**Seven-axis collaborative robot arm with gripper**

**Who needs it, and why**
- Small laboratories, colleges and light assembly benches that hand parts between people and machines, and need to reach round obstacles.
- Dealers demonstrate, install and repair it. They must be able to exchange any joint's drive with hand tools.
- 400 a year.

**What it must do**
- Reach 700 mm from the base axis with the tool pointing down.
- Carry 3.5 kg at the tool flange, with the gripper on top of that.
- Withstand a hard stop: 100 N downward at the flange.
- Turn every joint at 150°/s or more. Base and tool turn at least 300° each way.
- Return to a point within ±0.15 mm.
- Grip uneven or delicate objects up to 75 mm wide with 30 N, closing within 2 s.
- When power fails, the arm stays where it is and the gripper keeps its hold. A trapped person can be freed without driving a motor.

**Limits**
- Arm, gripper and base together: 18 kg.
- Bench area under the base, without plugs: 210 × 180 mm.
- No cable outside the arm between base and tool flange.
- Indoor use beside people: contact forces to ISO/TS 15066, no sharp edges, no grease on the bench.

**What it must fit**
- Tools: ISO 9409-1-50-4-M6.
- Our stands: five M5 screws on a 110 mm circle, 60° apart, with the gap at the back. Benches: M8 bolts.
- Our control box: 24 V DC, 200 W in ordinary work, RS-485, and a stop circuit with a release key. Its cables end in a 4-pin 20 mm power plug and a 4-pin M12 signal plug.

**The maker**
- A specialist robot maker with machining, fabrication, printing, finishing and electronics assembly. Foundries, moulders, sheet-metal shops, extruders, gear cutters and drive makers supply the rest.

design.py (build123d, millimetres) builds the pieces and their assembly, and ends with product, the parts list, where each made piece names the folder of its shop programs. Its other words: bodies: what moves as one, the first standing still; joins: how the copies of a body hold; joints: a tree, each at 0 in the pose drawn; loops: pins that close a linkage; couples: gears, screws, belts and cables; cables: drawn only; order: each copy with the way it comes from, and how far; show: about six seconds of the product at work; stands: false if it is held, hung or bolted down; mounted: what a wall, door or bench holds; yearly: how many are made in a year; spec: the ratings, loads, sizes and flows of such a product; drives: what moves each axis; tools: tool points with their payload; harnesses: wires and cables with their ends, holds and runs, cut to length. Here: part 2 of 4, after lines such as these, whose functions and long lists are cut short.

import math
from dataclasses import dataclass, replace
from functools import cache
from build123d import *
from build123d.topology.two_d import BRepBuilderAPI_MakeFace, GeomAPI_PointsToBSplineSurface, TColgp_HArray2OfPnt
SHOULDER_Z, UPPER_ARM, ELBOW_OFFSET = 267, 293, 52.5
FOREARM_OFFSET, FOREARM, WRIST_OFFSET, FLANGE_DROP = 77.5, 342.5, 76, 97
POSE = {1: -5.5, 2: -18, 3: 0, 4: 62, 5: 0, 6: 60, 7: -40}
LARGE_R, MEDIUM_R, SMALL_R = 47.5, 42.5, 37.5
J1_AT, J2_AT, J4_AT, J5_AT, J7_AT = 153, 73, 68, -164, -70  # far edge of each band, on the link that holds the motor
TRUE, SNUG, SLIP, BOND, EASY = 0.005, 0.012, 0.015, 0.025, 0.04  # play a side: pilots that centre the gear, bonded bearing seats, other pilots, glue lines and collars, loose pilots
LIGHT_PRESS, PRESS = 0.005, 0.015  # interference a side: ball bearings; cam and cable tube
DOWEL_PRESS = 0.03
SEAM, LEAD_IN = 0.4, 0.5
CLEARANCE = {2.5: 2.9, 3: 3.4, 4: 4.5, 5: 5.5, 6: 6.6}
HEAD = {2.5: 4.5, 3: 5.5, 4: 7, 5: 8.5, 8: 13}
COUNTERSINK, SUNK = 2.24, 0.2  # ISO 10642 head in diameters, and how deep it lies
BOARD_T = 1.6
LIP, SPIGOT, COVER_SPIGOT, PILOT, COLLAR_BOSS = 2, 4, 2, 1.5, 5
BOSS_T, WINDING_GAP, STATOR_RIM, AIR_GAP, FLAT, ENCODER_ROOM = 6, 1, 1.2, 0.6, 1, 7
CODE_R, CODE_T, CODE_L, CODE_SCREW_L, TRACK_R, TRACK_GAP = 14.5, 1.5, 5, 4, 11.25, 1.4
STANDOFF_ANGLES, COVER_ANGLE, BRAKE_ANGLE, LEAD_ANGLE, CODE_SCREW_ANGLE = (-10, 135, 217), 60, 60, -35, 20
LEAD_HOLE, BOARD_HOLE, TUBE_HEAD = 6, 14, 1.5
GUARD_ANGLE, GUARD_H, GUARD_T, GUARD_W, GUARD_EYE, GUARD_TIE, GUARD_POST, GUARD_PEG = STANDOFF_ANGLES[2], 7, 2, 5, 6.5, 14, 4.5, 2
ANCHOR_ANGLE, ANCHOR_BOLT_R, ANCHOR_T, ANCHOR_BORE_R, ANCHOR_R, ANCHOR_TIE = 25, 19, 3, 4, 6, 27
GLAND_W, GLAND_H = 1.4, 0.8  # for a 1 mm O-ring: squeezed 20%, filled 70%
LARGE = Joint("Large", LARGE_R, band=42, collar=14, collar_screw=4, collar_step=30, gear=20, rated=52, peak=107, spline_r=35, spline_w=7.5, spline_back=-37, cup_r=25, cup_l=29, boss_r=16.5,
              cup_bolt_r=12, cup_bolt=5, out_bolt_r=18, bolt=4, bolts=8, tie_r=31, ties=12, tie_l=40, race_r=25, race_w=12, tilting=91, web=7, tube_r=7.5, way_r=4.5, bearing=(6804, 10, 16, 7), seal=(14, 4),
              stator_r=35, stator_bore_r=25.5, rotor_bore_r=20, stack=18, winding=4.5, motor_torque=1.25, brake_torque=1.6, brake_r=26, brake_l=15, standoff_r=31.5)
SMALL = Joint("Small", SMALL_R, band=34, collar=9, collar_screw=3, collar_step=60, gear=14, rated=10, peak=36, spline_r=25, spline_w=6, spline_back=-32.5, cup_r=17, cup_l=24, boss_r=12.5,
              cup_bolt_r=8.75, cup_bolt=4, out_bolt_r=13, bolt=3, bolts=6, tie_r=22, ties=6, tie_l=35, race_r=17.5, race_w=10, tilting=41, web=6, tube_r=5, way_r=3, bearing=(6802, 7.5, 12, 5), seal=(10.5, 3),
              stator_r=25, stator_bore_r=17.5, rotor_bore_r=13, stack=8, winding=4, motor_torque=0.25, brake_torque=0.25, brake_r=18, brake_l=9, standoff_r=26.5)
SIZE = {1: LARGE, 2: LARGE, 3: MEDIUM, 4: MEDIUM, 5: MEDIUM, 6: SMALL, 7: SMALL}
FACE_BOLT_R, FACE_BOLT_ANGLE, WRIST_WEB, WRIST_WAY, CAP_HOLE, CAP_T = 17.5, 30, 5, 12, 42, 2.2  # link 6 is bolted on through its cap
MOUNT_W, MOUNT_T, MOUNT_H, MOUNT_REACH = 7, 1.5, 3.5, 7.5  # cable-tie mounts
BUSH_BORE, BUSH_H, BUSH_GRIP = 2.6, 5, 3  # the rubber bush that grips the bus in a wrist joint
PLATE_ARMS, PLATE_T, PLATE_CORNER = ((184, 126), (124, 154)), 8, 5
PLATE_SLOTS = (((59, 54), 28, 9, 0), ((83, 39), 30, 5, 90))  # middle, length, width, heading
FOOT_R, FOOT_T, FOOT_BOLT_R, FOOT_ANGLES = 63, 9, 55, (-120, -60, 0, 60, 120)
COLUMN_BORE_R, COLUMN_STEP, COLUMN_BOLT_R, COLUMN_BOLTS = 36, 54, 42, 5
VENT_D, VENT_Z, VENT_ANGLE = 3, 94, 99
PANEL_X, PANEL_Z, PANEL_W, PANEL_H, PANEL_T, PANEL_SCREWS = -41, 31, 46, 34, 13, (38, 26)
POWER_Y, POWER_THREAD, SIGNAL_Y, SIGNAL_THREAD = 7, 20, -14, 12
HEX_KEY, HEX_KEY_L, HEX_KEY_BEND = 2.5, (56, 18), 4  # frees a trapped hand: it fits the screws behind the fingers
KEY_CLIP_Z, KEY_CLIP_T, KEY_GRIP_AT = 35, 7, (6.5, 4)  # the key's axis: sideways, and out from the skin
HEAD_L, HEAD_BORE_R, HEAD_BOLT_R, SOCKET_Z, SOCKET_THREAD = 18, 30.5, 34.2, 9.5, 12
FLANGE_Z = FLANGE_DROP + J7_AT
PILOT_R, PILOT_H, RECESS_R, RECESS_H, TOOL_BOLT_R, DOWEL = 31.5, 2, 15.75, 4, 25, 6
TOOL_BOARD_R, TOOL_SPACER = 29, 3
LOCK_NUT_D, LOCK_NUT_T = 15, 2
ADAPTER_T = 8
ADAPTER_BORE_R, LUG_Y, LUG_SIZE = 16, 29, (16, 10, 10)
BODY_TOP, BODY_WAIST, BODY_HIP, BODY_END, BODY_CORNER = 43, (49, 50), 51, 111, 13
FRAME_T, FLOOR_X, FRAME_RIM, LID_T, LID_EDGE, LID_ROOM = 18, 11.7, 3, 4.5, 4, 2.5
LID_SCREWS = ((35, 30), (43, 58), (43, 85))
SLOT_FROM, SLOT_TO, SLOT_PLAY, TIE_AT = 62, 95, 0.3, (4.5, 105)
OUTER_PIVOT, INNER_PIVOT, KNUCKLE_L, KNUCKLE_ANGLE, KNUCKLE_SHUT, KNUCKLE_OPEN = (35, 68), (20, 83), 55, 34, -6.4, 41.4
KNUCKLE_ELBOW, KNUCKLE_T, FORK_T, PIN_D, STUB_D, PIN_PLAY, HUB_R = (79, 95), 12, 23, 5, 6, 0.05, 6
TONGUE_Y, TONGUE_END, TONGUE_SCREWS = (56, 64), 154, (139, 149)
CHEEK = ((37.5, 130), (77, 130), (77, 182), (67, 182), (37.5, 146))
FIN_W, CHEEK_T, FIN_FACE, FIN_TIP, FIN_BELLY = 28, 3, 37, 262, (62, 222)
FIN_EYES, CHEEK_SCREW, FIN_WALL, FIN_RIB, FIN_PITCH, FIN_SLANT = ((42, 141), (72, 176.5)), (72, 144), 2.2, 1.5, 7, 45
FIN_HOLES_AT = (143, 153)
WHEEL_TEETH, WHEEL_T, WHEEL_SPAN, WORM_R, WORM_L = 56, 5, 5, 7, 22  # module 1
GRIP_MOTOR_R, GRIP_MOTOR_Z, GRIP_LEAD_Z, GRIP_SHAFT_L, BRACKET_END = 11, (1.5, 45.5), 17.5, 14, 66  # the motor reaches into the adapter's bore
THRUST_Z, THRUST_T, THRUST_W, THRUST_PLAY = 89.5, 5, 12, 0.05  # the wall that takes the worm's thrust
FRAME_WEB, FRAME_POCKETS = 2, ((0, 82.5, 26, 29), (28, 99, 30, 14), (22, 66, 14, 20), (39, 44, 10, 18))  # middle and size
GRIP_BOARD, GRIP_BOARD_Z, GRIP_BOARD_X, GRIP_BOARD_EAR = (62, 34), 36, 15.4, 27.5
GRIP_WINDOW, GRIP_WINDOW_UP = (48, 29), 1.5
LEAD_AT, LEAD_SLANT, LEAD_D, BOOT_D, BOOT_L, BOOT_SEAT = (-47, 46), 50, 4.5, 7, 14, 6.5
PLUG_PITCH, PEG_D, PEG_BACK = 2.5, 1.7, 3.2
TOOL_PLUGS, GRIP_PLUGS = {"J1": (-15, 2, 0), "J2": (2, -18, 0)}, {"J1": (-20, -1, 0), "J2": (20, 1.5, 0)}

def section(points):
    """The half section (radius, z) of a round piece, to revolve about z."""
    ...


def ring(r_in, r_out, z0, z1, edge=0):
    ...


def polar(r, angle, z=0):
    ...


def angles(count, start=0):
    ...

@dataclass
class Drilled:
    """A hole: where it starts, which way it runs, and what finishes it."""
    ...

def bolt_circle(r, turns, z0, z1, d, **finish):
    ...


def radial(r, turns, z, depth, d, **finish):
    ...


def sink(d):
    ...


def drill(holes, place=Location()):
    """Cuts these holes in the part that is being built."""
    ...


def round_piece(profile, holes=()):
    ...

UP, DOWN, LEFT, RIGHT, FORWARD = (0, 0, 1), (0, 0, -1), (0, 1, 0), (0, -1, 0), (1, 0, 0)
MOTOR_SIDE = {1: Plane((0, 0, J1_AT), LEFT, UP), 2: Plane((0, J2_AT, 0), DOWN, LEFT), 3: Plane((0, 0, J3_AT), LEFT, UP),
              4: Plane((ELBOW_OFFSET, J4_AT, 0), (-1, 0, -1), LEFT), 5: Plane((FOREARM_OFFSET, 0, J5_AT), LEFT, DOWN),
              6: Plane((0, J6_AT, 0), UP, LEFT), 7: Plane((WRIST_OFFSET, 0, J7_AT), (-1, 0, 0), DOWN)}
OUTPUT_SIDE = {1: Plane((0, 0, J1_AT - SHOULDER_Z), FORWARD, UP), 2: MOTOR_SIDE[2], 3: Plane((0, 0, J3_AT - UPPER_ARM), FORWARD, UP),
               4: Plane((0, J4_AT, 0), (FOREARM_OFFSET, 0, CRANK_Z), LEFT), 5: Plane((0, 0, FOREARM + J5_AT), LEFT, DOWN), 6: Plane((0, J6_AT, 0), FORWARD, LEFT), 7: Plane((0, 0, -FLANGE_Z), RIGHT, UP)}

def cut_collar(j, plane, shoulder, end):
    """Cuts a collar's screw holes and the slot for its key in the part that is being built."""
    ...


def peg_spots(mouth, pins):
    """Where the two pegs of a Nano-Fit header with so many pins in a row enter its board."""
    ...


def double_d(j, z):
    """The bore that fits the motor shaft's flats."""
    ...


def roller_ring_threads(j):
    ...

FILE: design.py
def make_roller_inner_ring(j):
    """A recess centres the cup's boss, which shuts the gland of the cable tube's O-ring."""
    bore_r, gland_r, rim = j.tube_r + 0.1, j.tube_r + GLAND_H, j.boss_z - PILOT
    return round_piece([(gland_r, j.boss_z), (j.boss_r + TRUE, j.boss_z), (j.boss_r + TRUE, rim, 0.3), (j.race_r - SLIP, rim, 0.4), (j.race_r - SLIP, j.face_z, 0.4), (bore_r, j.face_z, 0.4),
                        (bore_r, j.boss_z + GLAND_W), (gland_r, j.boss_z + GLAND_W)], roller_ring_threads(j))


def make_shaft_seal(j):
    """Its lip looks toward the grease, at +z."""
    outer_r, width = j.seal
    return round_piece([(j.journal_r + 0.8, 0), (outer_r + EASY, 0, 0.3), (outer_r + EASY, width), (outer_r - 1, width), (outer_r - 1, 1), (j.journal_r + 1.3, 1),
                        (j.journal_r + 0.7, width - 0.3), (j.seal_track_r - LIGHT_PRESS, width - 0.3), (j.seal_track_r - LIGHT_PRESS, width - 0.8)])


def make_ball_bearing_ring(bearing, outer):
    _, bore_r, outer_r, width = bearing
    part_r = bore_r + 0.32 * (outer_r - bore_r)
    return round_piece([(part_r + 0.1, 0), (outer_r, 0, 0.3), (outer_r, width, 0.3), (part_r + 0.1, width)] if outer else [(bore_r, 0, 0.3), (part_r, 0), (part_r, width), (bore_r, width, 0.3)])


def make_stator(j):
    inner, outer, front, back = j.stator_bore_r + 1.3, j.stator_r - 1.8, j.stack_front + j.winding, j.stack_back - j.winding
    with BuildPart() as stator:
        revolve(section([(inner, back, 1), (outer, back, 1), (outer, j.stack_back), (j.stator_r, j.stack_back), (j.stator_r, j.stack_front, 0.3), (outer, j.stack_front), (outer, front, 1),
                         (inner, front, 1), (inner, j.stack_front), (j.stator_bore_r, j.stack_front), (j.stator_bore_r, j.stack_back), (inner, j.stack_back)]), Axis.Z)
        with Locations((0, 0, j.stack_back + j.stack / 2)), PolarLocations(j.stator_bore_r, 18, 10):  # slot mouths
            Box(2, 1.2, j.stack, mode=Mode.SUBTRACT)
    return stator.part


def make_rotor(j):
    with BuildPart() as rotor:
        revolve(section(ring(j.rotor_bore_r, j.stator_bore_r - AIR_GAP, j.stack_back - 2, j.stack_front + 2, 0.3)), Axis.Z)
        with Locations((0, 0, j.stack_back + j.stack / 2)), PolarLocations(j.stator_bore_r - AIR_GAP, 20, 9):  # between the magnets
            Box(4, 0.5, j.stack + 4, mode=Mode.SUBTRACT)
    return rotor.part


def make_brake_body(j):
    disc_r, hub_r = j.brake_bolt_r - 2.2, j.journal_r + 2.5
    return round_piece([(hub_r, j.brake_back), (j.brake_r, j.brake_back, 0.5), (j.brake_r, j.cover_back), (hub_r, j.cover_back), (hub_r, j.cover_back - 1.2),
                        (disc_r, j.cover_back - 1.2), (disc_r, j.cover_back - 3), (hub_r, j.cover_back - 3)],
                       bolt_circle(j.brake_bolt_r, angles(3, BRAKE_ANGLE), j.brake_back, j.cover_back, CLEARANCE[2.5], counterbore=(5, j.brake_l - 6.5)))


def make_brake_disc(j):
    disc_r, hub_r = j.brake_bolt_r - 2.5, j.journal_r + 2
    with BuildPart() as disc:
        revolve(section([(0, j.cover_back - 0.5), (hub_r, j.cover_back - 0.5), (hub_r, j.cover_back - 1.3), (disc_r, j.cover_back - 1.3), (disc_r, j.cover_back - 2.9),
                         (hub_r, j.cover_back - 2.9), (hub_r, j.brake_back - 0.5), (0, j.brake_back - 0.5)]), Axis.Z)
        extrude(double_d(j, j.cover_back), amount=-j.brake_l - 1, mode=Mode.SUBTRACT)
    return disc.part


def code_screw(seat_r):
    """The set screw of a code ring, which bears at that radius."""
    return radial(seat_r + CODE_SCREW_L, [0], (CODE_T + CODE_L) / 2, CODE_SCREW_L + 0.3, 2.5, tapped=True)[0]


def make_code_ring(seat_r, *bore):
    """Its tracks lie on z = 0."""
    hub_r = seat_r + CODE_SCREW_L
    return round_piece([(CODE_R, 0), (CODE_R, CODE_T), (hub_r, CODE_T), (hub_r, CODE_L), *bore], [code_screw(seat_r)])


def make_motor_encoder_ring(j):
    """It stops on the end of the shaft."""
    return make_code_ring(j.tail_r - SLIP, (j.tail_r, CODE_L, 0.2), (j.tail_r, CODE_T), (j.shaft_bore_r, CODE_T), (j.shaft_bore_r, 0))


def make_output_encoder_ring(j):
    return make_code_ring(j.code_seat_r - SLIP, (j.code_seat_r, CODE_L), (j.code_seat_r, 0))


# ======== Standard parts
def make_o_ring(bore):
    with BuildPart() as seal:
        Torus(bore / 2 + 0.5, 0.5)
    return seal.part


def make_screw(standard, d, length):
    r, shank = d / 2, [(0, -length), (d / 2, -length, 0.12 * d)]
    top, head = {"ISO4762": lambda: (d, [(r, 0), (HEAD[d] / 2, 0), (HEAD[d] / 2, d, 0.1 * d)]),
                 "ISO10642": lambda: (0, [(r, r - COUNTERSINK * r), (COUNTERSINK * r, 0)]),
                 "ISO7380": lambda: (0.55 * d, [(r, 0), (0.95 * d, 0), (0.95 * d, 0.1 * d), (0.75 * d, 0.38 * d), (0.42 * d, 0.55 * d)]),
                 "TAPPING": lambda: (0.75 * d, [(r, 0), (0.95 * d, 0), (0.95 * d, 0.4 * d), (0.75 * d, 0.65 * d), (0.42 * d, 0.75 * d)]),
                 "ISO4026": lambda: (0, [(r, 0)])}[standard]()
    with BuildPart() as screw:
        revolve(section([*shank, *head, (0, top)]), Axis.Z)
        with BuildSketch(Plane.XY.offset(top)):
            RegularPolygon({"ISO4762": 0.4, "ISO4026": 0.25}.get(standard, 0.33) * d, 6, major_radius=False)
        extrude(amount=-0.45 * d, mode=Mode.SUBTRACT)
    return screw.part


def make_standoff(length):
    with BuildPart() as standoff:
        with BuildSketch():
            RegularPolygon(2.5, 6, major_radius=False)
        extrude(amount=length)
        revolve(section(ring(0, 1.25, -4, 0)), Axis.Z)
        drill([Drilled(Vector(0, 0, length), Vector(DOWN), 2.5, 6)])
    return standoff.part


def make_sleeve(bore, d, length):
    """A spacer, washer or, without a bore, dowel pin."""
    return round_piece(ring(bore / 2, d / 2, 0, length, 0 if bore else 0.4))


def make_tie_mount():
    """The screw is at the origin; the bundle runs along x over the saddle."""
    with BuildPart() as mount:
        with BuildSketch():
            SlotCenterPoint((0, -MOUNT_REACH / 2), (0, 0), MOUNT_W)
            Circle(1.6, mode=Mode.SUBTRACT)
        extrude(amount=MOUNT_T)
        with Locations((0, -MOUNT_REACH, MOUNT_H / 2)):
            Box(MOUNT_W, 4, MOUNT_H)
            Box(3, MOUNT_W, 1.4, mode=Mode.SUBTRACT)
    return mount.part


def make_bus_bush():
    """Its shank, below z = 0, is pressed into the cable tube."""
    r, neck = SMALL.way_r + EASY, BUSH_H - BUSH_GRIP
    return round_piece([(r - 1, -6), (r, -6, 0.4), (r, 0), (r + 2.5, 0), (r + 2.5, neck), (r, BUSH_H), (BUSH_BORE / 2, BUSH_H, 0.5), (BUSH_BORE / 2, neck), (r - 1, 0)])


def make_socket(thread, shank, flange_d, nose):
    """A round panel socket that screws in from the front; the panel's face is z = 0."""
    r = thread / 2
    flange = [(r, 0), (flange_d / 2, 0), (flange_d / 2, 2, 0.5), (r, 2)] if flange_d else []
    return round_piece([(0, -shank), (r, -shank), *flange, (r, nose), (r - 1.2, nose), (r - 1.2, 3), (0, 3)])


def make_lock_nut():
    """Locks the tool socket once its key is turned so that the angled plug looks at the gripper."""
    with BuildPart() as nut:
        with BuildSketch():
            RegularPolygon(LOCK_NUT_D / 2 - 0.5, 6, major_radius=False)
            Circle(LOCK_NUT_D / 2, mode=Mode.INTERSECT)
            Circle(SOCKET_THREAD / 2, mode=Mode.SUBTRACT)
        extrude(amount=LOCK_NUT_T)
    return nut.part


def make_plug(thread, nose, d, length):
    """The cable plug for that socket, as mated: coupling nut, body and cable clamp."""
    r, nut = thread / 2, nose + 4
    with BuildPart() as plug:
        revolve(section([(0, nose), (r, nose), (r, 2.5), (d / 2, 2.5, 0.5), (d / 2, nut, 0.5), (0.42 * d, nut), (0.42 * d, 0.7 * length), (0.33 * d, 0.8 * length),
                         (0.4 * d, 0.8 * length), (0.4 * d, length, 1), (0, length)]), Axis.Z)
        with Locations((0, 0, (2.5 + nut) / 2)), PolarLocations(d / 2, 12, 15):  # grip flutes
            Box(0.8, 1, nut - 5, mode=Mode.SUBTRACT)
    return plug.part


def make_power_plug():
    d, length = POWER_PLUG
    with BuildPart() as plug:
        add(make_plug(POWER_THREAD, POWER_NOSE, d, length))
        with Locations((0, 0, length - 4.5)):  # ears of the cable clamp, and its two screws
            Box(6, d + 4, 7)
            with GridLocations(0, d - 1, 1, 2):
                Cylinder(2.4, 10, rotation=(0, 90, 0))
    return plug.part


def make_dust_cap():
    return round_piece([(0, 0), (13, 0, 1.5), (13, 12, 0.5), (POWER_THREAD / 2, 12), (POWER_THREAD / 2, 2), (0, 2)])


# ======== Base
def plate_holes():
    return bolt_circle(FOOT_BOLT_R, FOOT_ANGLES, 0, -PLATE_T, 5, tapped=True)


def make_mounting_plate():
    with BuildPart() as plate:
        with BuildSketch() as cross:
            for size in PLATE_ARMS:
                Rectangle(*size)
            fillet(cross.vertices(), PLATE_CORNER)
            for (x, y), length, width, turn in PLATE_SLOTS:
                with GridLocations(2 * x, 2 * y, 2, 2):
                    SlotOverall(length, width, rotation=turn, mode=Mode.SUBTRACT)
        extrude(amount=-PLATE_T)
        drill(plate_holes())
    return plate.part


FOOT_PROFILE = [(0, 0), (FOOT_R, 0, LEAD_IN), (FOOT_R, FOOT_T, 1), (COLUMN_BORE_R - SLIP, FOOT_T), (COLUMN_BORE_R - SLIP, FOOT_T + 2, LEAD_IN), (0, FOOT_T + 2)]
FOOT_HOLES = bolt_circle(FOOT_BOLT_R, FOOT_ANGLES, FOOT_T, 0, CLEARANCE[5], counterbore=(9.5, 4.5))
FOOT_COLUMN_HOLES = bolt_circle(COLUMN_BOLT_R, angles(COLUMN_BOLTS), 0, FOOT_T, CLEARANCE[4], countersink=sink(4))


def make_foot():
    return round_piece(FOOT_PROFILE, FOOT_HOLES + FOOT_COLUMN_HOLES)


COLUMN_SHOULDER = J1_AT - LARGE.band
COLUMN_TOP = COLUMN_SHOULDER + LARGE.collar
COLUMN_PROFILE = [(COLUMN_BORE_R, FOOT_T, LEAD_IN), (LARGE_R, FOOT_T, 0.3), (LARGE_R, COLUMN_SHOULDER, 0.3), (LARGE.collar_r, COLUMN_SHOULDER), (LARGE.collar_r, COLUMN_TOP, LEAD_IN),
                  (LARGE.seat_r, COLUMN_TOP, LEAD_IN), (LARGE.seat_r, COLUMN_STEP), (COLUMN_BORE_R, COLUMN_STEP)]
PANEL = Plane((PANEL_X, 0, PANEL_Z), LEFT, (-1, 0, 0))
PANEL_SPOTS = [(u * PANEL_SCREWS[0] / 2, v * PANEL_SCREWS[1] / 2) for u in (1, -1) for v in (1, -1)]
COLUMN_MOUTH = LARGE, MOTOR_SIDE[1], -LARGE.band, LARGE.collar - LARGE.band
VENT = radial(LARGE_R, [VENT_ANGLE], VENT_Z, LARGE_R - LARGE.seat_r + 0.5, VENT_D)


def column_holes():
    inward = Vector(FORWARD)
    return (bolt_circle(COLUMN_BOLT_R, angles(COLUMN_BOLTS), FOOT_T, FOOT_T + 9, 4, tapped=True, blind=True)
            + [Drilled(PANEL.from_local_coords(spot), inward, 3, 12, tapped=True) for spot in PANEL_SPOTS]
            + [Drilled(PANEL.from_local_coords((y, 0)), inward, d - 2, 13) for y, d in ((POWER_Y, POWER_THREAD), (SIGNAL_Y, SIGNAL_THREAD))]
            + radial(LARGE_R, [-90], KEY_CLIP_Z, 7, 3, tapped=True, blind=True))


def make_column():
    with BuildPart() as column:
        revolve(section(COLUMN_PROFILE), Axis.Z)
        with BuildSketch(PANEL):  # flat for the socket block
            Rectangle(2 * LARGE_R, PANEL_H + 0.4)
        extrude(amount=PANEL_T, mode=Mode.SUBTRACT)
        drill(column_holes() + VENT)
        cut_collar(*COLUMN_MOUTH)
    return column.part


BLOCK_HOLES = [Drilled(Vector(u, v, PANEL_T), Vector(DOWN), CLEARANCE[3], PANEL_T, counterbore=(6, 4)) for u, v in PANEL_SPOTS]
BLOCK_THREADS = [Drilled(Vector(y, 0, PANEL_T), Vector(DOWN), d, PANEL_T, tapped=True, pitch=1) for y, d in ((POWER_Y, POWER_THREAD), (SIGNAL_Y, SIGNAL_THREAD))]


def make_socket_block():
    with BuildPart() as block:
        with BuildSketch():
            RectangleRounded(PANEL_W, PANEL_H, 3)
        extrude(amount=PANEL_T)
        drill(BLOCK_HOLES + BLOCK_THREADS)
    return block.part


KEY_CLIP = Plane((0, -LARGE_R, KEY_CLIP_Z), FORWARD, RIGHT)
KEY_CLIP_HOLE = [Drilled(Vector(0, 0, KEY_CLIP_T), Vector(DOWN), CLEARANCE[3], KEY_CLIP_T + 1, counterbore=(6, 3.2))]


def make_key_clip():
    """A saddle on the column: y is up, and z points away from the skin. Its six-sided hole grips the long arm of the hex key."""
    with BuildPart() as clip:
        with BuildSketch(Plane.XY.offset(-1)):
            with Locations((2.25, 0)):
                RectangleRounded(14.5, 12, 2)
        extrude(amount=KEY_CLIP_T + 1)
        fillet(clip.edges().group_by(Axis.Z)[-1], 1)
        with Locations((0, 0, -LARGE_R)):
            Cylinder(LARGE_R, 20, rotation=(90, 0, 0), mode=Mode.SUBTRACT)
        with BuildSketch(Plane.XZ):
            with Locations(KEY_GRIP_AT):
                RegularPolygon(HEX_KEY / 2 - 0.025, 6, major_radius=False, rotation=30)
        extrude(amount=20, both=True, mode=Mode.SUBTRACT)
        drill(KEY_CLIP_HOLE)
    return clip.part


def make_hex_key():
    """Drawn about the middle of its bend, with the long arm toward -y and the short one toward -x."""
    end = Pos(HEX_KEY_BEND, 0, 0) * RegularPolygon(HEX_KEY / 2, 6, major_radius=False, rotation=30)
    long, short = (length - HEX_KEY_BEND - HEX_KEY / 2 for length in HEX_KEY_L)
    with BuildPart() as key:
        extrude(Plane.XZ * end, amount=long, dir=RIGHT)
        extrude(Plane.YZ * end, amount=short, dir=(-1, 0, 0))
        revolve(Plane.XZ * end, Axis.Z, 90)
    return key.part


# ======== Tool head, drawn in the coordinates of the last joint module; the socket looks along +x
HEAD_PROFILE = [(SMALL.seat_r, -SMALL.collar, LEAD_IN), (SMALL.collar_r, -SMALL.collar, LEAD_IN), (SMALL.collar_r, 0), (SMALL_R, 0, 0.3), (SMALL_R, HEAD_L, 0.3),
                (HEAD_BORE_R, HEAD_L, LEAD_IN), (HEAD_BORE_R, 4), (SMALL.seat_r, 4)]
SOCKET_FACE = SMALL_R - 1
HEAD_MOUTH = SMALL, Plane.XY, 0, -SMALL.collar


def tool_head_holes():
    return (bolt_circle(HEAD_BOLT_R, angles(6, 30), HEAD_L, HEAD_L - 7, 2.5, tapped=True, blind=True)
            + radial(SMALL_R, [0], SOCKET_Z, 8, SOCKET_THREAD, tapped=True, pitch=1, counterbore=(15.5, SMALL_R - SOCKET_FACE)))


def make_tool_head():
    with BuildPart() as head:
        revolve(section(HEAD_PROFILE), Axis.Z)
        drill(tool_head_holes())
        cut_collar(*HEAD_MOUTH)
    return head.part


FLANGE_PROFILE = [(0, HEAD_L + 1.5), (HEAD_BORE_R - 1.5, HEAD_L + 1.5), (HEAD_BORE_R - 1.5, HEAD_L - 1.5), (HEAD_BORE_R - SLIP, HEAD_L - 1.5, 0.3), (HEAD_BORE_R - SLIP, HEAD_L),
                  (SMALL_R, HEAD_L, 0.3), (SMALL_R, FLANGE_Z - PILOT_H, LEAD_IN), (PILOT_R, FLANGE_Z - PILOT_H), (PILOT_R, FLANGE_Z, LEAD_IN),
                  (RECESS_R, FLANGE_Z, LEAD_IN), (RECESS_R, FLANGE_Z - RECESS_H), (0, FLANGE_Z - RECESS_H)]
FLANGE_HOLES = bolt_circle(HEAD_BOLT_R, angles(6, 30), FLANGE_Z - PILOT_H, HEAD_L, CLEARANCE[2.5], counterbore=(5, 2.8))
TOOL_HOLES = (bolt_circle(TOOL_BOLT_R, angles(4, 45), FLANGE_Z, HEAD_L + 1.5, 6, tapped=True)
              + bolt_circle(TOOL_BOLT_R, [90], FLANGE_Z, HEAD_L + 1.5, DOWEL, reamed=True))


def make_tool_flange():
    return round_piece(FLANGE_PROFILE, FLANGE_HOLES + TOOL_HOLES)


TOOL_BOARD_ANGLES, TOOL_BOARD_CUT = angles(3, FACE_BOLT_ANGLE + 60), 22


def make_tool_board(pegs=True):
    with BuildPart() as board:
        with BuildSketch():
            Circle(TOOL_BOARD_R)
            Circle(BOARD_HOLE / 2, mode=Mode.SUBTRACT)
            with Locations([polar(FACE_BOLT_R, a) for a in TOOL_BOARD_ANGLES]):
                Circle(1.6, mode=Mode.SUBTRACT)
            with Locations((TOOL_BOARD_CUT + 10, 0)):  # room for the socket's wires
                Rectangle(20, 2 * TOOL_BOARD_R, mode=Mode.SUBTRACT)
            if pegs:
                with Locations(peg_spots(TOOL_PLUGS["J1"], 4)):
                    Circle(PEG_D / 2, mode=Mode.SUBTRACT)
        extrude(amount=BOARD_T)
    return board.part


# ======== Gripper. Flat pieces are drawn in their outline's plane, with their thickness along z.
def through(spots, z0, z1, d, **finish):
    return [Drilled(Vector(u, v, z0), Vector(0, 0, math.copysign(1, z1 - z0)), d, abs(z1 - z0), **finish) for u, v in spots]


def both_sides(*spots):
    return [(side * u, v) for u, v in spots for side in (1, -1)]


LUG_Z = ADAPTER_T + LUG_SIZE[2] / 2
ADAPTER_PROFILE = [(ADAPTER_BORE_R, 0), (PILOT_R + EASY, 0), (PILOT_R + EASY, 0.2 - PILOT_H, 0.3), (SMALL_R, 0.2 - PILOT_H, 0.3), (SMALL_R, ADAPTER_T), (ADAPTER_BORE_R, ADAPTER_T)]
ADAPTER_HOLES = bolt_circle(TOOL_BOLT_R, angles(4, 45), ADAPTER_T, 0, CLEARANCE[6], countersink=sink(6)) + bolt_circle(TOOL_BOLT_R, [0], ADAPTER_T, 0, DOWEL - DOWEL_PRESS, reamed=True)
LUG_HOLES = [Drilled(Vector(LUG_SIZE[0] / 2, side * LUG_Y, LUG_Z), Vector(-1, 0, 0), 4.2, LUG_SIZE[0]) for side in (1, -1)]


def make_adapter():
    with BuildPart() as adapter:
        revolve(section(ADAPTER_PROFILE), Axis.Z)
        with BuildSketch(Plane.XY.offset(ADAPTER_T)):  # two lugs carry the frames
            with GridLocations(0, 2 * LUG_Y, 1, 2):
                Rectangle(*LUG_SIZE[:2])
        extrude(amount=LUG_SIZE[2])
        drill(ADAPTER_HOLES + LUG_HOLES)
    return adapter.part


def body_outline():
    with BuildSketch() as body:
        with BuildLine():
            for side in (1, -1):
                ThreePointArc((side * BODY_TOP, ADAPTER_T), (side * BODY_WAIST[0], BODY_WAIST[1]), (side * BODY_HIP, BODY_END))
            Line(*both_sides((BODY_TOP, ADAPTER_T)))
            Line(*both_sides((BODY_HIP, BODY_END)))
        make_face()
        fillet(body.vertices().group_by(Axis.Y)[-1], BODY_CORNER)
    return body.sketch


BRACKET_SCREWS = both_sides((7, BRACKET_END - 6))
BOARD_SCREWS = both_sides((GRIP_BOARD_EAR, GRIP_BOARD_Z))
LUG_SPOTS = both_sides((LUG_Y, LUG_Z))  # two bolts from the back free the gripper, with its lids on
LUG_SCREWS = through(LUG_SPOTS, FRAME_T, LUG_SIZE[0] / 2, CLEARANCE[4], counterbore=(7.5, 4.5))
TIE_SCREW = through([TIE_AT], FRAME_T, 0, CLEARANCE[3], counterbore=(6, 4.5))


def frame_holes(front):
    lugs = through(LUG_SPOTS, FRAME_T, LUG_SIZE[0] / 2, 4, tapped=True) if front else LUG_SCREWS
    pivot_d = PIN_D if front else PIN_D - PIN_PLAY - DOWEL_PRESS
    holes = (lugs + TIE_SCREW + through([(-TIE_AT[0], TIE_AT[1])], 0, 8, 3, tapped=True, blind=True)
             + through(both_sides(*LID_SCREWS), FRAME_T, FLOOR_X, 2.5, tapped=True) + through(both_sides(OUTER_PIVOT), FRAME_T, FLOOR_X, pivot_d, reamed=True)
             + through(both_sides(INNER_PIVOT), FRAME_T, FLOOR_X, STUB_D, reamed=True))
    if not front:
        holes += through(BRACKET_SCREWS, FRAME_T, FLOOR_X, CLEARANCE[3], countersink=sink(3)) + through(BOARD_SCREWS, GRIP_BOARD_X, FLOOR_X, 2.5, tapped=True)
    return holes


def make_frame(front):
    """Half of the gripper's body."""
    outline, bridge_w, pad = body_outline(), 2 * TIE_AT[0], (LUG_Y - LUG_SIZE[1] / 2 - 2, ADAPTER_T + LUG_SIZE[2] + 4)
    with BuildPart() as frame:
        extrude(outline, amount=FRAME_T, dir=UP)
        with BuildSketch() as room:
            offset(outline, -FRAME_RIM)
            with Locations((0, SLOT_TO)):
                Rectangle(3 * BODY_HIP, BODY_END, align=(Align.CENTER, Align.MIN))
            with Locations((0, TIE_AT[1] - 5)):
                Rectangle(2 * bridge_w, BODY_END, align=(Align.CENTER, Align.MIN), mode=Mode.SUBTRACT)
            with Locations(both_sides((pad[0] + BODY_HIP / 2, pad[1] / 2))):
                Rectangle(BODY_HIP, pad[1], mode=Mode.SUBTRACT)
            fillet([v for v in room.vertices() if v.Y < SLOT_FROM], 3.5)
            with Locations((0, ADAPTER_T)):  # way for the motor
                Rectangle(2 * GRIP_MOTOR_R + 4, 4 * FRAME_RIM)
        extrude(amount=FLOOR_X, mode=Mode.SUBTRACT)
        with BuildSketch():  # slots for the outer knuckles
            with Locations((0, SLOT_FROM)):
                Rectangle(3 * BODY_HIP, SLOT_TO - SLOT_FROM + 1, align=(Align.CENTER, Align.MIN))
        extrude(amount=KNUCKLE_T / 2 + SLOT_PLAY, mode=Mode.SUBTRACT)
        with BuildSketch(Plane.YZ):  # and their round ends
            with Locations((SLOT_FROM, 0)):
                SlotCenterToCenter(2 * SLOT_PLAY, KNUCKLE_T, rotation=90)
        extrude(amount=2 * BODY_HIP, both=True, mode=Mode.SUBTRACT)
        with BuildSketch():  # seats for the adapter's lugs
            with Locations(both_sides((LUG_Y, ADAPTER_T))):
                RectangleRounded(LUG_SIZE[1] + 0.2, 2 * LUG_SIZE[2] + 4, 2)
        extrude(amount=LUG_SIZE[0] / 2, mode=Mode.SUBTRACT)
        if front:
            with BuildSketch():  # channel that squeezes the lead's boot
                with Locations(LEAD_AT):
                    Rectangle(BOOT_SEAT, 18, rotation=-LEAD_SLANT)
            extrude(amount=BOOT_SEAT, mode=Mode.SUBTRACT)
        else:
            with BuildSketch(Plane.XY.offset(GRIP_BOARD_X)):  # seat of the board
                with Locations((0, GRIP_BOARD_Z)):
                    RectangleRounded(GRIP_BOARD[0] + 1, GRIP_BOARD[1] + 1, 3.5)
            extrude(amount=FRAME_T, mode=Mode.SUBTRACT)
        with BuildSketch(Plane.XY.offset(FLOOR_X)):  # window
            with Locations((0, GRIP_BOARD_Z + GRIP_WINDOW_UP)):
                RectangleRounded(*GRIP_WINDOW, 3.5)
        extrude(amount=FRAME_T, mode=Mode.SUBTRACT)
        with BuildSketch(Plane.XY.offset(FLOOR_X + FRAME_WEB)):  # pockets under the lid
            for u, v, *size in FRAME_POCKETS:
                with Locations(both_sides((u, v)) if u else [(u, v)]):
                    RectangleRounded(*size, 4.5)
        extrude(amount=FRAME_T, mode=Mode.SUBTRACT)
        drill(frame_holes(front))
    return frame.part


LID_HOLES = through(both_sides(*LID_SCREWS), LID_T, 0, CLEARANCE[2.5], counterbore=(5, 2.6))


def lid_holes(front):
    return LID_HOLES if front else LID_HOLES + through(LUG_SPOTS, LID_T, 0, 7.5)


def make_lid(front):
    with BuildPart() as lid:
        extrude(body_outline(), amount=LID_T, dir=UP)
        fillet([e for e in lid.edges().group_by(Axis.Z)[-1] if e.center().Y > ADAPTER_T + 1], LID_EDGE)
        with BuildSketch():  # room over the board's screws
            with Locations((0, GRIP_BOARD_Z)):
                RectangleRounded(*GRIP_BOARD, 3.5)
        extrude(amount=LID_ROOM, mode=Mode.SUBTRACT)
        drill(lid_holes(front))
    return lid.part


KNUCKLE_TIP = polar(KNUCKLE_L, 90 - KNUCKLE_ANGLE)
WHEEL_HEADING = 180 - KNUCKLE_ANGLE + (KNUCKLE_SHUT + KNUCKLE_OPEN) / 2
WHEEL_PITCH, WHEEL_BOLT_R, WHEEL_BOLT_SPREAD, LAP_R = 360 / WHEEL_TEETH, 13, 20, HUB_R + 2.5
KNUCKLE_HOLES = (through([(0, 0), (KNUCKLE_TIP.X, KNUCKLE_TIP.Y)], 0, -KNUCKLE_T / 2, PIN_D, reamed=True)
                 + bolt_circle(WHEEL_BOLT_R, [WHEEL_HEADING + side * WHEEL_BOLT_SPREAD for side in (1, -1)], -WHEEL_T / 2, -KNUCKLE_T / 2, 3, tapped=True))


def make_outer_knuckle():
    elbow = Vector(KNUCKLE_ELBOW) - Vector(OUTER_PIVOT)
    with BuildPart() as knuckle:
        with BuildSketch() as arm:
            with BuildLine(mode=Mode.PRIVATE) as spine:
                Polyline((0, 0), elbow, KNUCKLE_TIP)
            add(Face(spine.wire().offset_2d(HUB_R)))
            fillet(arm.vertices().sort_by_distance(elbow + (KNUCKLE_TIP / 2 - elbow).normalized() * HUB_R)[0], 3.5)
        extrude(amount=KNUCKLE_T / 2, both=True)
        with BuildSketch(Plane.XY.offset(-WHEEL_T / 2)):  # lap for the worm wheel
            Circle(LAP_R)
        extrude(amount=KNUCKLE_T, mode=Mode.SUBTRACT)
        with BuildSketch(Plane.XY.offset(-WHEEL_T / 2)):
            add(arm.sketch)
            with Locations(polar(WHEEL_BOLT_R - 3, WHEEL_HEADING)):
                Circle(WHEEL_BOLT_R - 4)
            fillet(vertices().sort_by_distance(polar(HUB_R, WHEEL_HEADING))[:2], 3.5)
        extrude(amount=(WHEEL_T - KNUCKLE_T) / 2)
        with BuildSketch(Plane.XY.offset(-0.1)):  # lap for the finger link
            with Locations(KNUCKLE_TIP):
                Circle(LAP_R)
        extrude(amount=KNUCKLE_T, mode=Mode.SUBTRACT)
        drill(KNUCKLE_HOLES)
    return knuckle.part


FORK_WEB = (17, 37)
FORK_HOLES = [Drilled(Vector(s, FORK_T / 2, 0), Vector(RIGHT), PIN_D, FORK_T, reamed=True) for s in (0, KNUCKLE_L)]


def make_inner_knuckle():
    """Drawn along x, with its pins along y."""
    with BuildPart() as fork:
        with BuildSketch(Plane.XZ):
            SlotCenterPoint((KNUCKLE_L / 2, 0), (0, 0), 2 * PIN_D)
        extrude(amount=FORK_T / 2, both=True)
        with BuildSketch():
            with Locations((FORK_WEB[0] - KNUCKLE_L / 2, 0), (FORK_WEB[1] + KNUCKLE_L / 2, 0)):
                RectangleRounded(KNUCKLE_L, KNUCKLE_T + 0.4, 3.5)
        extrude(amount=PIN_D, both=True, mode=Mode.SUBTRACT)
        drill(FORK_HOLES)
    return fork.part


OUTER_PIN, INNER_PIN = (Vector(pivot) + KNUCKLE_TIP for pivot in (OUTER_PIVOT, INNER_PIVOT))
LINK_HOLES = (through([(pin.X, pin.Y) for pin in (OUTER_PIN, INNER_PIN)], -KNUCKLE_T / 2, KNUCKLE_T / 2, PIN_D, reamed=True)
              + [Drilled(Vector(TONGUE_Y[1], v, 0), Vector(-1, 0, 0), 3, TONGUE_Y[1] - TONGUE_Y[0], tapped=True) for v in TONGUE_SCREWS])


def make_finger_link():
    with BuildPart() as link:
        with BuildSketch() as side:
            SlotCenterPoint((OUTER_PIN + INNER_PIN) / 2, OUTER_PIN, 2 * HUB_R)
            Polygon(INNER_PIN, (TONGUE_Y[1], OUTER_PIN.Y), (TONGUE_Y[1], TONGUE_END), (TONGUE_Y[0], TONGUE_END), (TONGUE_Y[0], INNER_PIN.Y + HUB_R), INNER_PIN + (0, HUB_R), align=None)
            fillet([v for v in side.vertices() if round(v.X, 3) in TONGUE_Y and v.Y < TONGUE_END - 1], 3.5)
        extrude(amount=KNUCKLE_T / 2, both=True)
        with BuildSketch(Plane.XY.offset(0.1)):
            with Locations(OUTER_PIN):
                Circle(LAP_R)
        extrude(amount=-KNUCKLE_T, mode=Mode.SUBTRACT)
        drill(LINK_HOLES)
    return link.part


PIN_THREAD = 7
PIN_LENGTHS = {"Pivot pin": 2 * FRAME_T - 0.4, "Short link pin": KNUCKLE_T + 0.2, "Long link pin": FORK_T + 0.2}


def pin_profile(name):
    r, half = (PIN_D - PIN_PLAY) / 2, PIN_LENGTHS[name] / 2
    return [(0, -half), (r, -half, 0.3), (r, half, 0.3), (0, half)]


def make_pin(name):
    half = PIN_LENGTHS[name] / 2
    return round_piece(pin_profile(name), [] if name == "Pivot pin" else [h for end in (1, -1) for d, depth in ((2.5, half), (3, PIN_THREAD)) for h in through([(0, 0)], end * half, end * (half - depth), d)])


STUB_PROFILE = [(0, KNUCKLE_T / 2 + SLOT_PLAY), ((PIN_D - PIN_PLAY) / 2, KNUCKLE_T / 2 + SLOT_PLAY, 0.3), ((PIN_D - PIN_PLAY) / 2, FLOOR_X), ((STUB_D + DOWEL_PRESS) / 2, FLOOR_X, 0.2),
                ((STUB_D + DOWEL_PRESS) / 2, FRAME_T - 0.1, 0.3), (0, FRAME_T - 0.1)]


def make_stub_pin():
    """Each arm of the inner knuckle has its own pin, so that the worm wheel passes between them.."""
    return round_piece(STUB_PROFILE)


WHEEL_HOLES = (through([(0, 0)], WHEEL_T / 2, -WHEEL_T / 2, PIN_D, reamed=True)
               + bolt_circle(WHEEL_BOLT_R, [WHEEL_PITCH / 4 + side * WHEEL_BOLT_SPREAD for side in (1, -1)], WHEEL_T / 2, -WHEEL_T / 2, CLEARANCE[3]))
WORM_LEAD = math.pi
WORM_HELIX = math.degrees(math.atan(0.5 / WORM_R))
BACKLASH = 0.15


def wheel_blank():
    tip_r, half = WHEEL_TEETH / 2 + 1, WHEEL_SPAN * WHEEL_PITCH
    with BuildPart() as blank:
        with BuildSketch():
            with BuildLine():
                ThreePointArc(polar(tip_r, -half), polar(tip_r, 0), polar(tip_r, half))
                ThreePointArc(polar(HUB_R, 110), polar(HUB_R, 180), polar(HUB_R, -110))
                for side in (1, -1):
                    Polyline(polar(tip_r, side * half), polar(tip_r - 3, side * half), polar(HUB_R, side * 110))
            make_face()
        extrude(amount=WHEEL_T / 2, both=True)
    return blank.part


def make_worm_wheel():
    """A sector of a 56-tooth wheel. Its screw holes lie a quarter pitch off, so that turned over it meshes with the worm's other side."""
    pitch_r, pressure = WHEEL_TEETH / 2, math.radians(20)
    twist = math.degrees(WHEEL_T / 2 * math.tan(math.radians(WORM_HELIX)) / pitch_r)

    def half_gap(r):
        at = math.acos(pitch_r * math.cos(pressure) / r)
        return math.degrees((math.pi / 2 + BACKLASH) / WHEEL_TEETH + math.tan(at) - at - math.tan(pressure) + pressure)

    def gap(turn, z):
        a, b = ([polar(r, turn + side * half_gap(r), z) for r in (pitch_r - 1.25, pitch_r, pitch_r + 1.2)] for side in (1, -1))
        return Wire([Edge.make_three_point_arc(*a), Edge.make_line(a[2], b[2]), Edge.make_three_point_arc(*b[::-1]), Edge.make_line(b[0], a[0])])

    with BuildPart() as wheel:
        add(wheel_blank())
        cutter = Solid.make_loft([gap(-twist, -WHEEL_T / 2), gap(twist, WHEEL_T / 2)], ruled=True)
        add([Rot(0, 0, k * WHEEL_PITCH) * cutter for k in range(-WHEEL_SPAN, WHEEL_SPAN + 1)], mode=Mode.SUBTRACT)
        drill(WHEEL_HOLES)
    return wheel.part


WORM_HUB_R, WORM_HUB_L, WORM_BORE, WORM_BORE_L = 5.5, 7, 5, 11
WORM_END = OUTER_PIVOT[1] + WORM_L / 2

WORM_PROFILE = [(0, -WORM_L / 2 - WORM_HUB_L), (WORM_HUB_R, -WORM_L / 2 - WORM_HUB_L, 0.3), (WORM_HUB_R, -WORM_L / 2), (WORM_R + 1, -WORM_L / 2, 1.5),
                (WORM_R + 1, WORM_L / 2, 1.5), (0, WORM_L / 2)]
WORM_SET_SCREW = radial(WORM_HUB_R, [0], -(WORM_L + WORM_HUB_L) / 2, WORM_HUB_R - 1.5, 3, tapped=True)
WORM_ROOT_W = WORM_LEAD / 2 - 2.5 * math.tan(math.radians(20)) + 0.05


def make_worm():
    """Module 1, one start, right hand."""
    root_r, top_r, turns = WORM_R - 1.25, WORM_R + 1.2, math.ceil(WORM_L / 2 / WORM_LEAD)
    top_w = WORM_ROOT_W + 2 * (top_r - root_r) * math.tan(math.radians(20))
    groove = Solid.sweep(section([(root_r, -WORM_ROOT_W / 2), (top_r, -top_w / 2), (top_r, top_w / 2), (root_r, WORM_ROOT_W / 2)]), Edge.make_helix(WORM_LEAD, WORM_LEAD, WORM_R), is_frenet=True)
    with BuildPart() as worm:
        revolve(section(WORM_PROFILE), Axis.Z)
        for k in range(-turns, turns):
            add(Pos(0, 0, k * WORM_LEAD) * groove, mode=Mode.SUBTRACT)
        drill([Drilled(Vector(0, 0, WORM_PROFILE[0][1]), Vector(UP), d, depth) for d, depth in ((WORM_BORE - 0.2, WORM_BORE_L + 1), (WORM_BORE, WORM_BORE_L))])
        drill(WORM_SET_SCREW)
    return worm.part


MOTOR_FACE, BRACKET_T, GRIP_MOTOR_BOLT_R, GRIP_MOTOR_PILOT = GRIP_MOTOR_Z[1], 3.2, 8.5, 9
BRACKET_HOLES = (bolt_circle(GRIP_MOTOR_BOLT_R, (90, 270), MOTOR_FACE, MOTOR_FACE + BRACKET_T, CLEARANCE[2.5]) + through([(0, 0)], MOTOR_FACE, MOTOR_FACE + BRACKET_T, GRIP_MOTOR_PILOT, reamed=True)
                 + [Drilled(Vector(-FLOOR_X, u, v), Vector(FORWARD), 3, BRACKET_T, tapped=True) for u, v in BRACKET_SCREWS])
THRUST_THREAD = through([(0, 0)], THRUST_Z + THRUST_T, THRUST_Z, 4, tapped=True)
GRIP_MOTOR_THREADS = bolt_circle(GRIP_MOTOR_BOLT_R, (90, 270), MOTOR_FACE, MOTOR_FACE - 6, 2.5, tapped=True)


def make_motor_bracket():
    """Gripping draws the worm away from its motor, against a set screw in the far wall.."""
    spine, end = BRACKET_T - FLOOR_X, THRUST_Z + THRUST_T
    with BuildPart() as bracket:
        extrude(section([(-FLOOR_X, MOTOR_FACE), (GRIP_MOTOR_R, MOTOR_FACE), (GRIP_MOTOR_R, MOTOR_FACE + BRACKET_T), (spine, MOTOR_FACE + BRACKET_T),
                         (spine, THRUST_Z), (THRUST_T, THRUST_Z), (THRUST_T, end), (-FLOOR_X, end)]), amount=GRIP_MOTOR_R, both=True)
        with BuildSketch(Plane.YZ):  # narrowed, so that a key reaches the motor's screws
            Polygon((GRIP_MOTOR_R, BRACKET_END), (GRIP_MOTOR_R, end), (THRUST_W / 2, end), (THRUST_W / 2, THRUST_Z - 1), align=None)
            mirror(about=Plane.YZ)
        extrude(amount=FLOOR_X, both=True, mode=Mode.SUBTRACT)
        drill(BRACKET_HOLES + THRUST_THREAD)
    return bracket.part


def make_gripper_motor():
    return round_piece([(0, GRIP_MOTOR_Z[0]), (GRIP_MOTOR_R, GRIP_MOTOR_Z[0], 1), (GRIP_MOTOR_R, MOTOR_FACE), (GRIP_MOTOR_PILOT / 2 - SLIP, MOTOR_FACE), (GRIP_MOTOR_PILOT / 2 - SLIP, MOTOR_FACE + 2, 0.3),
                        (WORM_BORE / 2 + BOND, MOTOR_FACE + 2), (WORM_BORE / 2 + BOND, MOTOR_FACE - 10), (0, MOTOR_FACE - 10)], GRIP_MOTOR_THREADS)


def make_gripper_motor_shaft():
    with BuildPart() as shaft:
        revolve(section(ring(0, WORM_BORE / 2 - 0.01, MOTOR_FACE - 9.9, MOTOR_FACE + GRIP_SHAFT_L, 0.3)), Axis.Z)
        with Locations((WORM_BORE / 2 - 0.5, 0, MOTOR_FACE + 3)):
            Box(1, WORM_BORE, 2 * WORM_L, align=(Align.MIN, Align.CENTER, Align.MIN), mode=Mode.SUBTRACT)
    return shaft.part


POST_R, EYE_R, PILOT_HOLE = 3, 5, 2.3
FIN_HOLES = [Drilled(Vector(FIN_FACE, v, 0), Vector(FORWARD), 3, 1.5) for v in FIN_HOLES_AT]


def make_fin():
    """A fin-ray finger: two skins and slanted ribs that wrap round what it grips."""
    (_, inner_v), (outer_u, outer_v) = FIN_EYES
    with BuildPart() as fin:
        with BuildSketch(mode=Mode.PRIVATE) as outline:
            with BuildLine():
                Polyline((FIN_FACE + 1.5, FIN_TIP), (FIN_FACE, FIN_TIP), (FIN_FACE, inner_v), FIN_EYES[0], FIN_EYES[1], (outer_u + EYE_R - 0.5, outer_v + 2))
                ThreePointArc((outer_u + EYE_R - 0.5, outer_v + 2), FIN_BELLY, (FIN_FACE + 1.5, FIN_TIP))
            make_face()
        with BuildSketch():
            add(outline.sketch)
            with Locations(*FIN_EYES):
                Circle(EYE_R)
        extrude(amount=FIN_W / 2, both=True)
        with BuildSketch(mode=Mode.PRIVATE) as cells:
            offset(outline.sketch, -FIN_WALL)
            with Locations([(FIN_FACE, v) for v in range(inner_v + FIN_PITCH, FIN_TIP, FIN_PITCH)]):
                Rectangle(FIN_TIP / 2, FIN_RIB, rotation=FIN_SLANT, mode=Mode.SUBTRACT)
            with Locations(*FIN_EYES):
                Circle(EYE_R, mode=Mode.SUBTRACT)
                Circle(POST_R + 0.2)
        extrude([cell for cell in cells.faces() if cell.area > 5], amount=FIN_W / 2, both=True, mode=Mode.SUBTRACT)
        drill(FIN_HOLES)
    return fin.part


def cheek_outline():
    with BuildSketch() as cheek:
        Polygon(*CHEEK, align=None)
        fillet(cheek.vertices(), 2)
    return cheek.sketch


CHEEK_HOLES = through([*FIN_EYES, CHEEK_SCREW], CHEEK_T / 2, -CHEEK_T / 2, 3.2)


def make_cheek():
    with BuildPart() as cheek:
        extrude(cheek_outline(), amount=CHEEK_T / 2, both=True)
        drill(CHEEK_HOLES)
    return cheek.part


HOLDER_HOLES = [Drilled(Vector(CHEEK[1][0], v, 0), Vector(-1, 0, 0), CLEARANCE[3], CHEEK[1][0] - TONGUE_Y[1], counterbore=(6, 2)) for v in TONGUE_SCREWS]


def make_left_holder():
    outside, top = CHEEK[1]
    with BuildPart() as holder:
        extrude(Pos(0, 0, -FIN_W / 2) * cheek_outline(), amount=CHEEK_T, dir=DOWN)
        with BuildSketch():
            Polygon((TONGUE_Y[1], top), (outside, top), (outside, FIN_EYES[1][1] - EYE_R - 0.5), (FIN_EYES[1][0] - 2, FIN_EYES[1][1] - EYE_R - 0.5), (TONGUE_Y[1], FIN_EYES[1][1] - 12), align=None)
            add(cheek_outline(), mode=Mode.INTERSECT)
            with Locations(*FIN_EYES):
                Circle(POST_R)
        extrude(amount=FIN_W / 2, both=True)
        drill(HOLDER_HOLES + through([*FIN_EYES, CHEEK_SCREW], FIN_W / 2, FIN_W / 2 - 9, PILOT_HOLE))
    return holder.part


def make_right_holder():
    with BuildPart() as holder:
        mirror(make_left_holder(), Plane.YZ)
    return holder.part


TOOL_PLUG_L, TOOL_PLUG_OUT, TOOL_PLUG_NECK, TOOL_NOSE = 38, 19, 11, 9


def make_tool_plug():
    """An angled M12 plug; the lead leaves toward +x."""
    with BuildPart() as plug:
        add(make_plug(SOCKET_THREAD, TOOL_NOSE, 15, TOOL_PLUG_L))
        for z in range(TOOL_PLUG_L - 6, TOOL_PLUG_L - 1, 2):  # ribs of the grip
            revolve(section(ring(5.4, 7.5, z - 0.4, z + 0.4)), Axis.Z, mode=Mode.SUBTRACT)
        with BuildSketch(Plane((0, 0, TOOL_PLUG_OUT), z_dir=FORWARD)):
            Circle(3.5)
        extrude(amount=TOOL_PLUG_NECK)
    return plug.part


def make_gripper_board():
    with BuildPart() as board:
        with BuildSketch():
            RectangleRounded(*GRIP_BOARD, 3)
            with GridLocations(2 * GRIP_BOARD_EAR, 0, 2, 1):
                Circle(2.7 / 2, mode=Mode.SUBTRACT)
        extrude(amount=BOARD_T)
    return board.part


# ======== Where every copy stands
LINK = [Pos(0, 0, PLATE_T) * Rot(0, 0, 180)]
for to_next in (Pos(0, 0, SHOULDER_Z) * Rot(0, 0, POSE[1]), Rot(0, POSE[2], 0), Pos(0, 0, UPPER_ARM) * Rot(0, 0, POSE[3]), Pos(ELBOW_OFFSET, 0, 0) * Rot(0, -POSE[4], 0),
                Pos(FOREARM_OFFSET, 0, -FOREARM) * Rot(0, 0, -POSE[5]), Rot(0, POSE[6], 0), Pos(WRIST_OFFSET, 0, -FLANGE_DROP) * Rot(180, 0, POSE[7])):
    LINK.append(LINK[-1] * to_next)
FIXED = {n: LINK[n - 1] * MOTOR_SIDE[n].location for n in SIZE}
TURNING = {n: LINK[n] * OUTPUT_SIDE[n].location for n in SIZE}
BASE, HEAD_AT, GRIPPER = LINK[0], TURNING[7], LINK[7]
BODY = ["base", *(f"link {n}" for n in SIZE)]
LINK_NAMES = {0: "Column", 1: "Shoulder", 2: "Upper arm", 3: "Elbow", 4: "Rear forearm", 5: "Forearm", 6: "Wrist", 7: "Tool head"}
BAND_TURN = {1: 80, 2: 125, 3: 160, 4: 225, 5: 70, 7: 100}
BAND_SWING = {2: -45, 4: 60}  # from there to where the links leave room to put a half on

places, pieces, bodies, joins, joints, couples, drives = {}, {}, {name: [] for name in BODY}, [], [], [], []
ALLOY, HARD_ALLOY, WHITE, SILVER, BLACK = "aluminium 6061-T6", "aluminium 7075-T6", "#f2f2f2 paint", "anodised aluminium", "#1c1c20 anodised"


def made(material, finish, folder=None):
    return {"folder": folder, "material": material, "finish": finish}


def bought(name, material, finish, grams, threads=()):
    return {"bought": name, "material": material, "finish": finish, "grams": grams, **({"threads": list(threads)} if threads else {})}


def put(name, entry, body, place):
    """Enters one more copy of a piece, and gives that copy's name."""
    pieces[name] = {**entry, "folder": entry["folder"] or name.lower().replace(" ", "_")} if "folder" in entry else entry
    places.setdefault(name, []).append(place)
    copy = f"{name}-{len(places[name])}"
    bodies.setdefault(body, []).append(copy)
    return copy


def point(place, *at):
    return [round(v, 3) for v in (place * Pos(*at)).position]


def heading(place, *way):
    return [round(v, 6) for v in ((place * Pos(*way)).position - place.position).normalized()]


def step(copies, place, travel, way=UP):
    return {"put": [copies] if isinstance(copies, str) else list(copies), "from": heading(place, way), "travel": travel}


def steered(copy, place, *moves):
    """A step with several straight moves, from the copy's place outward."""
    return {"put": [copy], "path": [[round(v, 3) for v in (place * Pos(*move)).position - place.position] for move in moves]}


def screws(standard, d, length, body, seats):
    """Enters these screws, and gives the steps that put them in."""
    size = f"{d}x{length}" if standard == "TAPPING" else f"M{d}x{length}"
    kind = {"ISO4762": "Cap", "ISO10642": "Countersunk", "ISO7380": "Button", "TAPPING": "Tapping", "ISO4026": "Set"}[standard]
    return [step(put(f"{kind} screw {size}", {"bought": f"{standard} {size}", "finish": "blackened steel" if kind == "Cap" and d < 5 and length != 16 else "zinc steel"}, body, seat), seat, length + 2) for seat in seats]


def seats(place, holes):
    """The seats of screws in these clearance holes."""
    return [place * h.seat(h.counterbore[1] if h.counterbore else SUNK if h.countersink else 0) for h in holes if not h.tapped and not h.reamed]


BEARING_GRAMS = {6804: 18, 6803: 8, 6802: 7, 6702: 3.4, 6701: 3, 6700: 1.8}


def ball_bearing(bearing, inner_body, outer_body, place):
    number, bore_r, outer_r, width = bearing
    entry = bought(f"ball bearing with contact seals {number}-2RS, {2 * bore_r:g} x {2 * outer_r:g} x {width}", "bearing steel", "bright steel", BEARING_GRAMS[number] / 2)
    return put(f"Bearing {number} inner ring", entry, inner_body, place), put(f"Bearing {number} outer ring", entry, outer_body, place)


def o_ring(bore, body, place):
    return put(f"O-ring {bore:g}x1", {"bought": f"ORING {bore:g}x1"}, body, place)


def socket(name, rating, thread, shank, body, place, grams, proud=0):
    return put(name, bought(rating, "brass, nickel plated", "nickel", grams, [{"male": True, "d": thread, "pitch": 1, "from": [0, 0, proud], "to": [0, 0, -shank]}]), body, place)


# Masses in grams, estimated from like units: circular spline, flexspline, wave generator, roller bearing outer and inner ring, stator, rotor, brake body and disc
UNIT_GRAMS = {"Large": (105, 56, 84, 118, 140, 235, 110, 180, 22), "Medium": (66, 34, 48, 96, 104, 138, 54, 112, 14), "Small": (44, 20, 27, 62, 60, 82, 34, 50, 8)}


def behind_board(n, angle):
    """On the back of the board of joint n: z points away from it, and x outward at that angle."""
    return FIXED[n] * Plane((0, 0, SIZE[n].board_back), polar(1, angle), DOWN).location


def code_ring(name, bore, seat_r, body, place):
    """Enters a code ring; gives its copy, and the step that sets its screw."""
    entry = bought(f"nonius magnetic code ring {2 * CODE_R:g}, 32 and 31 pole pairs, on a steel hub, bore {bore:g}", "steel, bonded ferrite", "blackened steel", 11, [code_screw(seat_r).thread()])
    return put(name, entry, body, place), *screws("ISO4026", 2.5, CODE_SCREW_L, body, [place * code_screw(seat_r).seat()])


BUS_HOLDS, BUS_R, HOLD_TURN = {}, 2, {1: 0, 2: 180, 3: 180, 4: 0, 5: 0}


def bus_holds(n, guard, tube):
    """Enters what holds the bus on both sides of joint n, and gives the steps that fit the hold on its output."""
    j, out = SIZE[n], BODY[n]
    back, face = behind_board(n, GUARD_ANGLE), TURNING[n] * Pos(0, 0, j.front_z) * Rot(0, 0, HOLD_TURN.get(n, 0))
    if j is SMALL:
        holder, fixing = put("Bus bush", bought(f"silicone cable bush {BUSH_BORE} for a {2 * j.way_r:g} bore", "silicone", "black rubber", 0.5), out, face), []
        joins.append([holder, tube, "press"])
        front = {"by": holder, "at": point(face, 0, 0, BUSH_H - BUSH_GRIP / 2), "along": heading(face, UP)}
    elif n % 2:
        face *= Rot(0, 0, ANCHOR_ANGLE)
        holder, fixing = put("Cable anchor", made("PA12", "white plastic"), out, face), [face * Pos(side * ANCHOR_BOLT_R, 0, ANCHOR_T) for side in (1, -1)]
        front = {"tie": holder, "at": point(face, ANCHOR_BORE_R - BUS_R, 0, ANCHOR_TIE), "along": heading(face, UP)}
    else:
        face *= Pos(polar(ANCHOR_BOLT_R, ANCHOR_ANGLE))
        holder, fixing = put("Tie mount", bought("cable-tie mount with an eye for M3", "PA66", "white plastic", 0.3), out, face), [face * Pos(0, 0, MOUNT_T)]
        front = {"tie": holder, "at": point(face, 0, -MOUNT_REACH, MOUNT_H + BUS_R), "along": heading(face, FORWARD)}
    BUS_HOLDS[n] = {"back": {"tie": guard, "after": guard, "at": point(back, GUARD_TIE, 0, GUARD_H + GUARD_T + BUS_R), "along": heading(back, FORWARD)}, "front": front}
    return [step(holder, face, 20), *screws("ISO4762", 3, 8, out, fixing)]
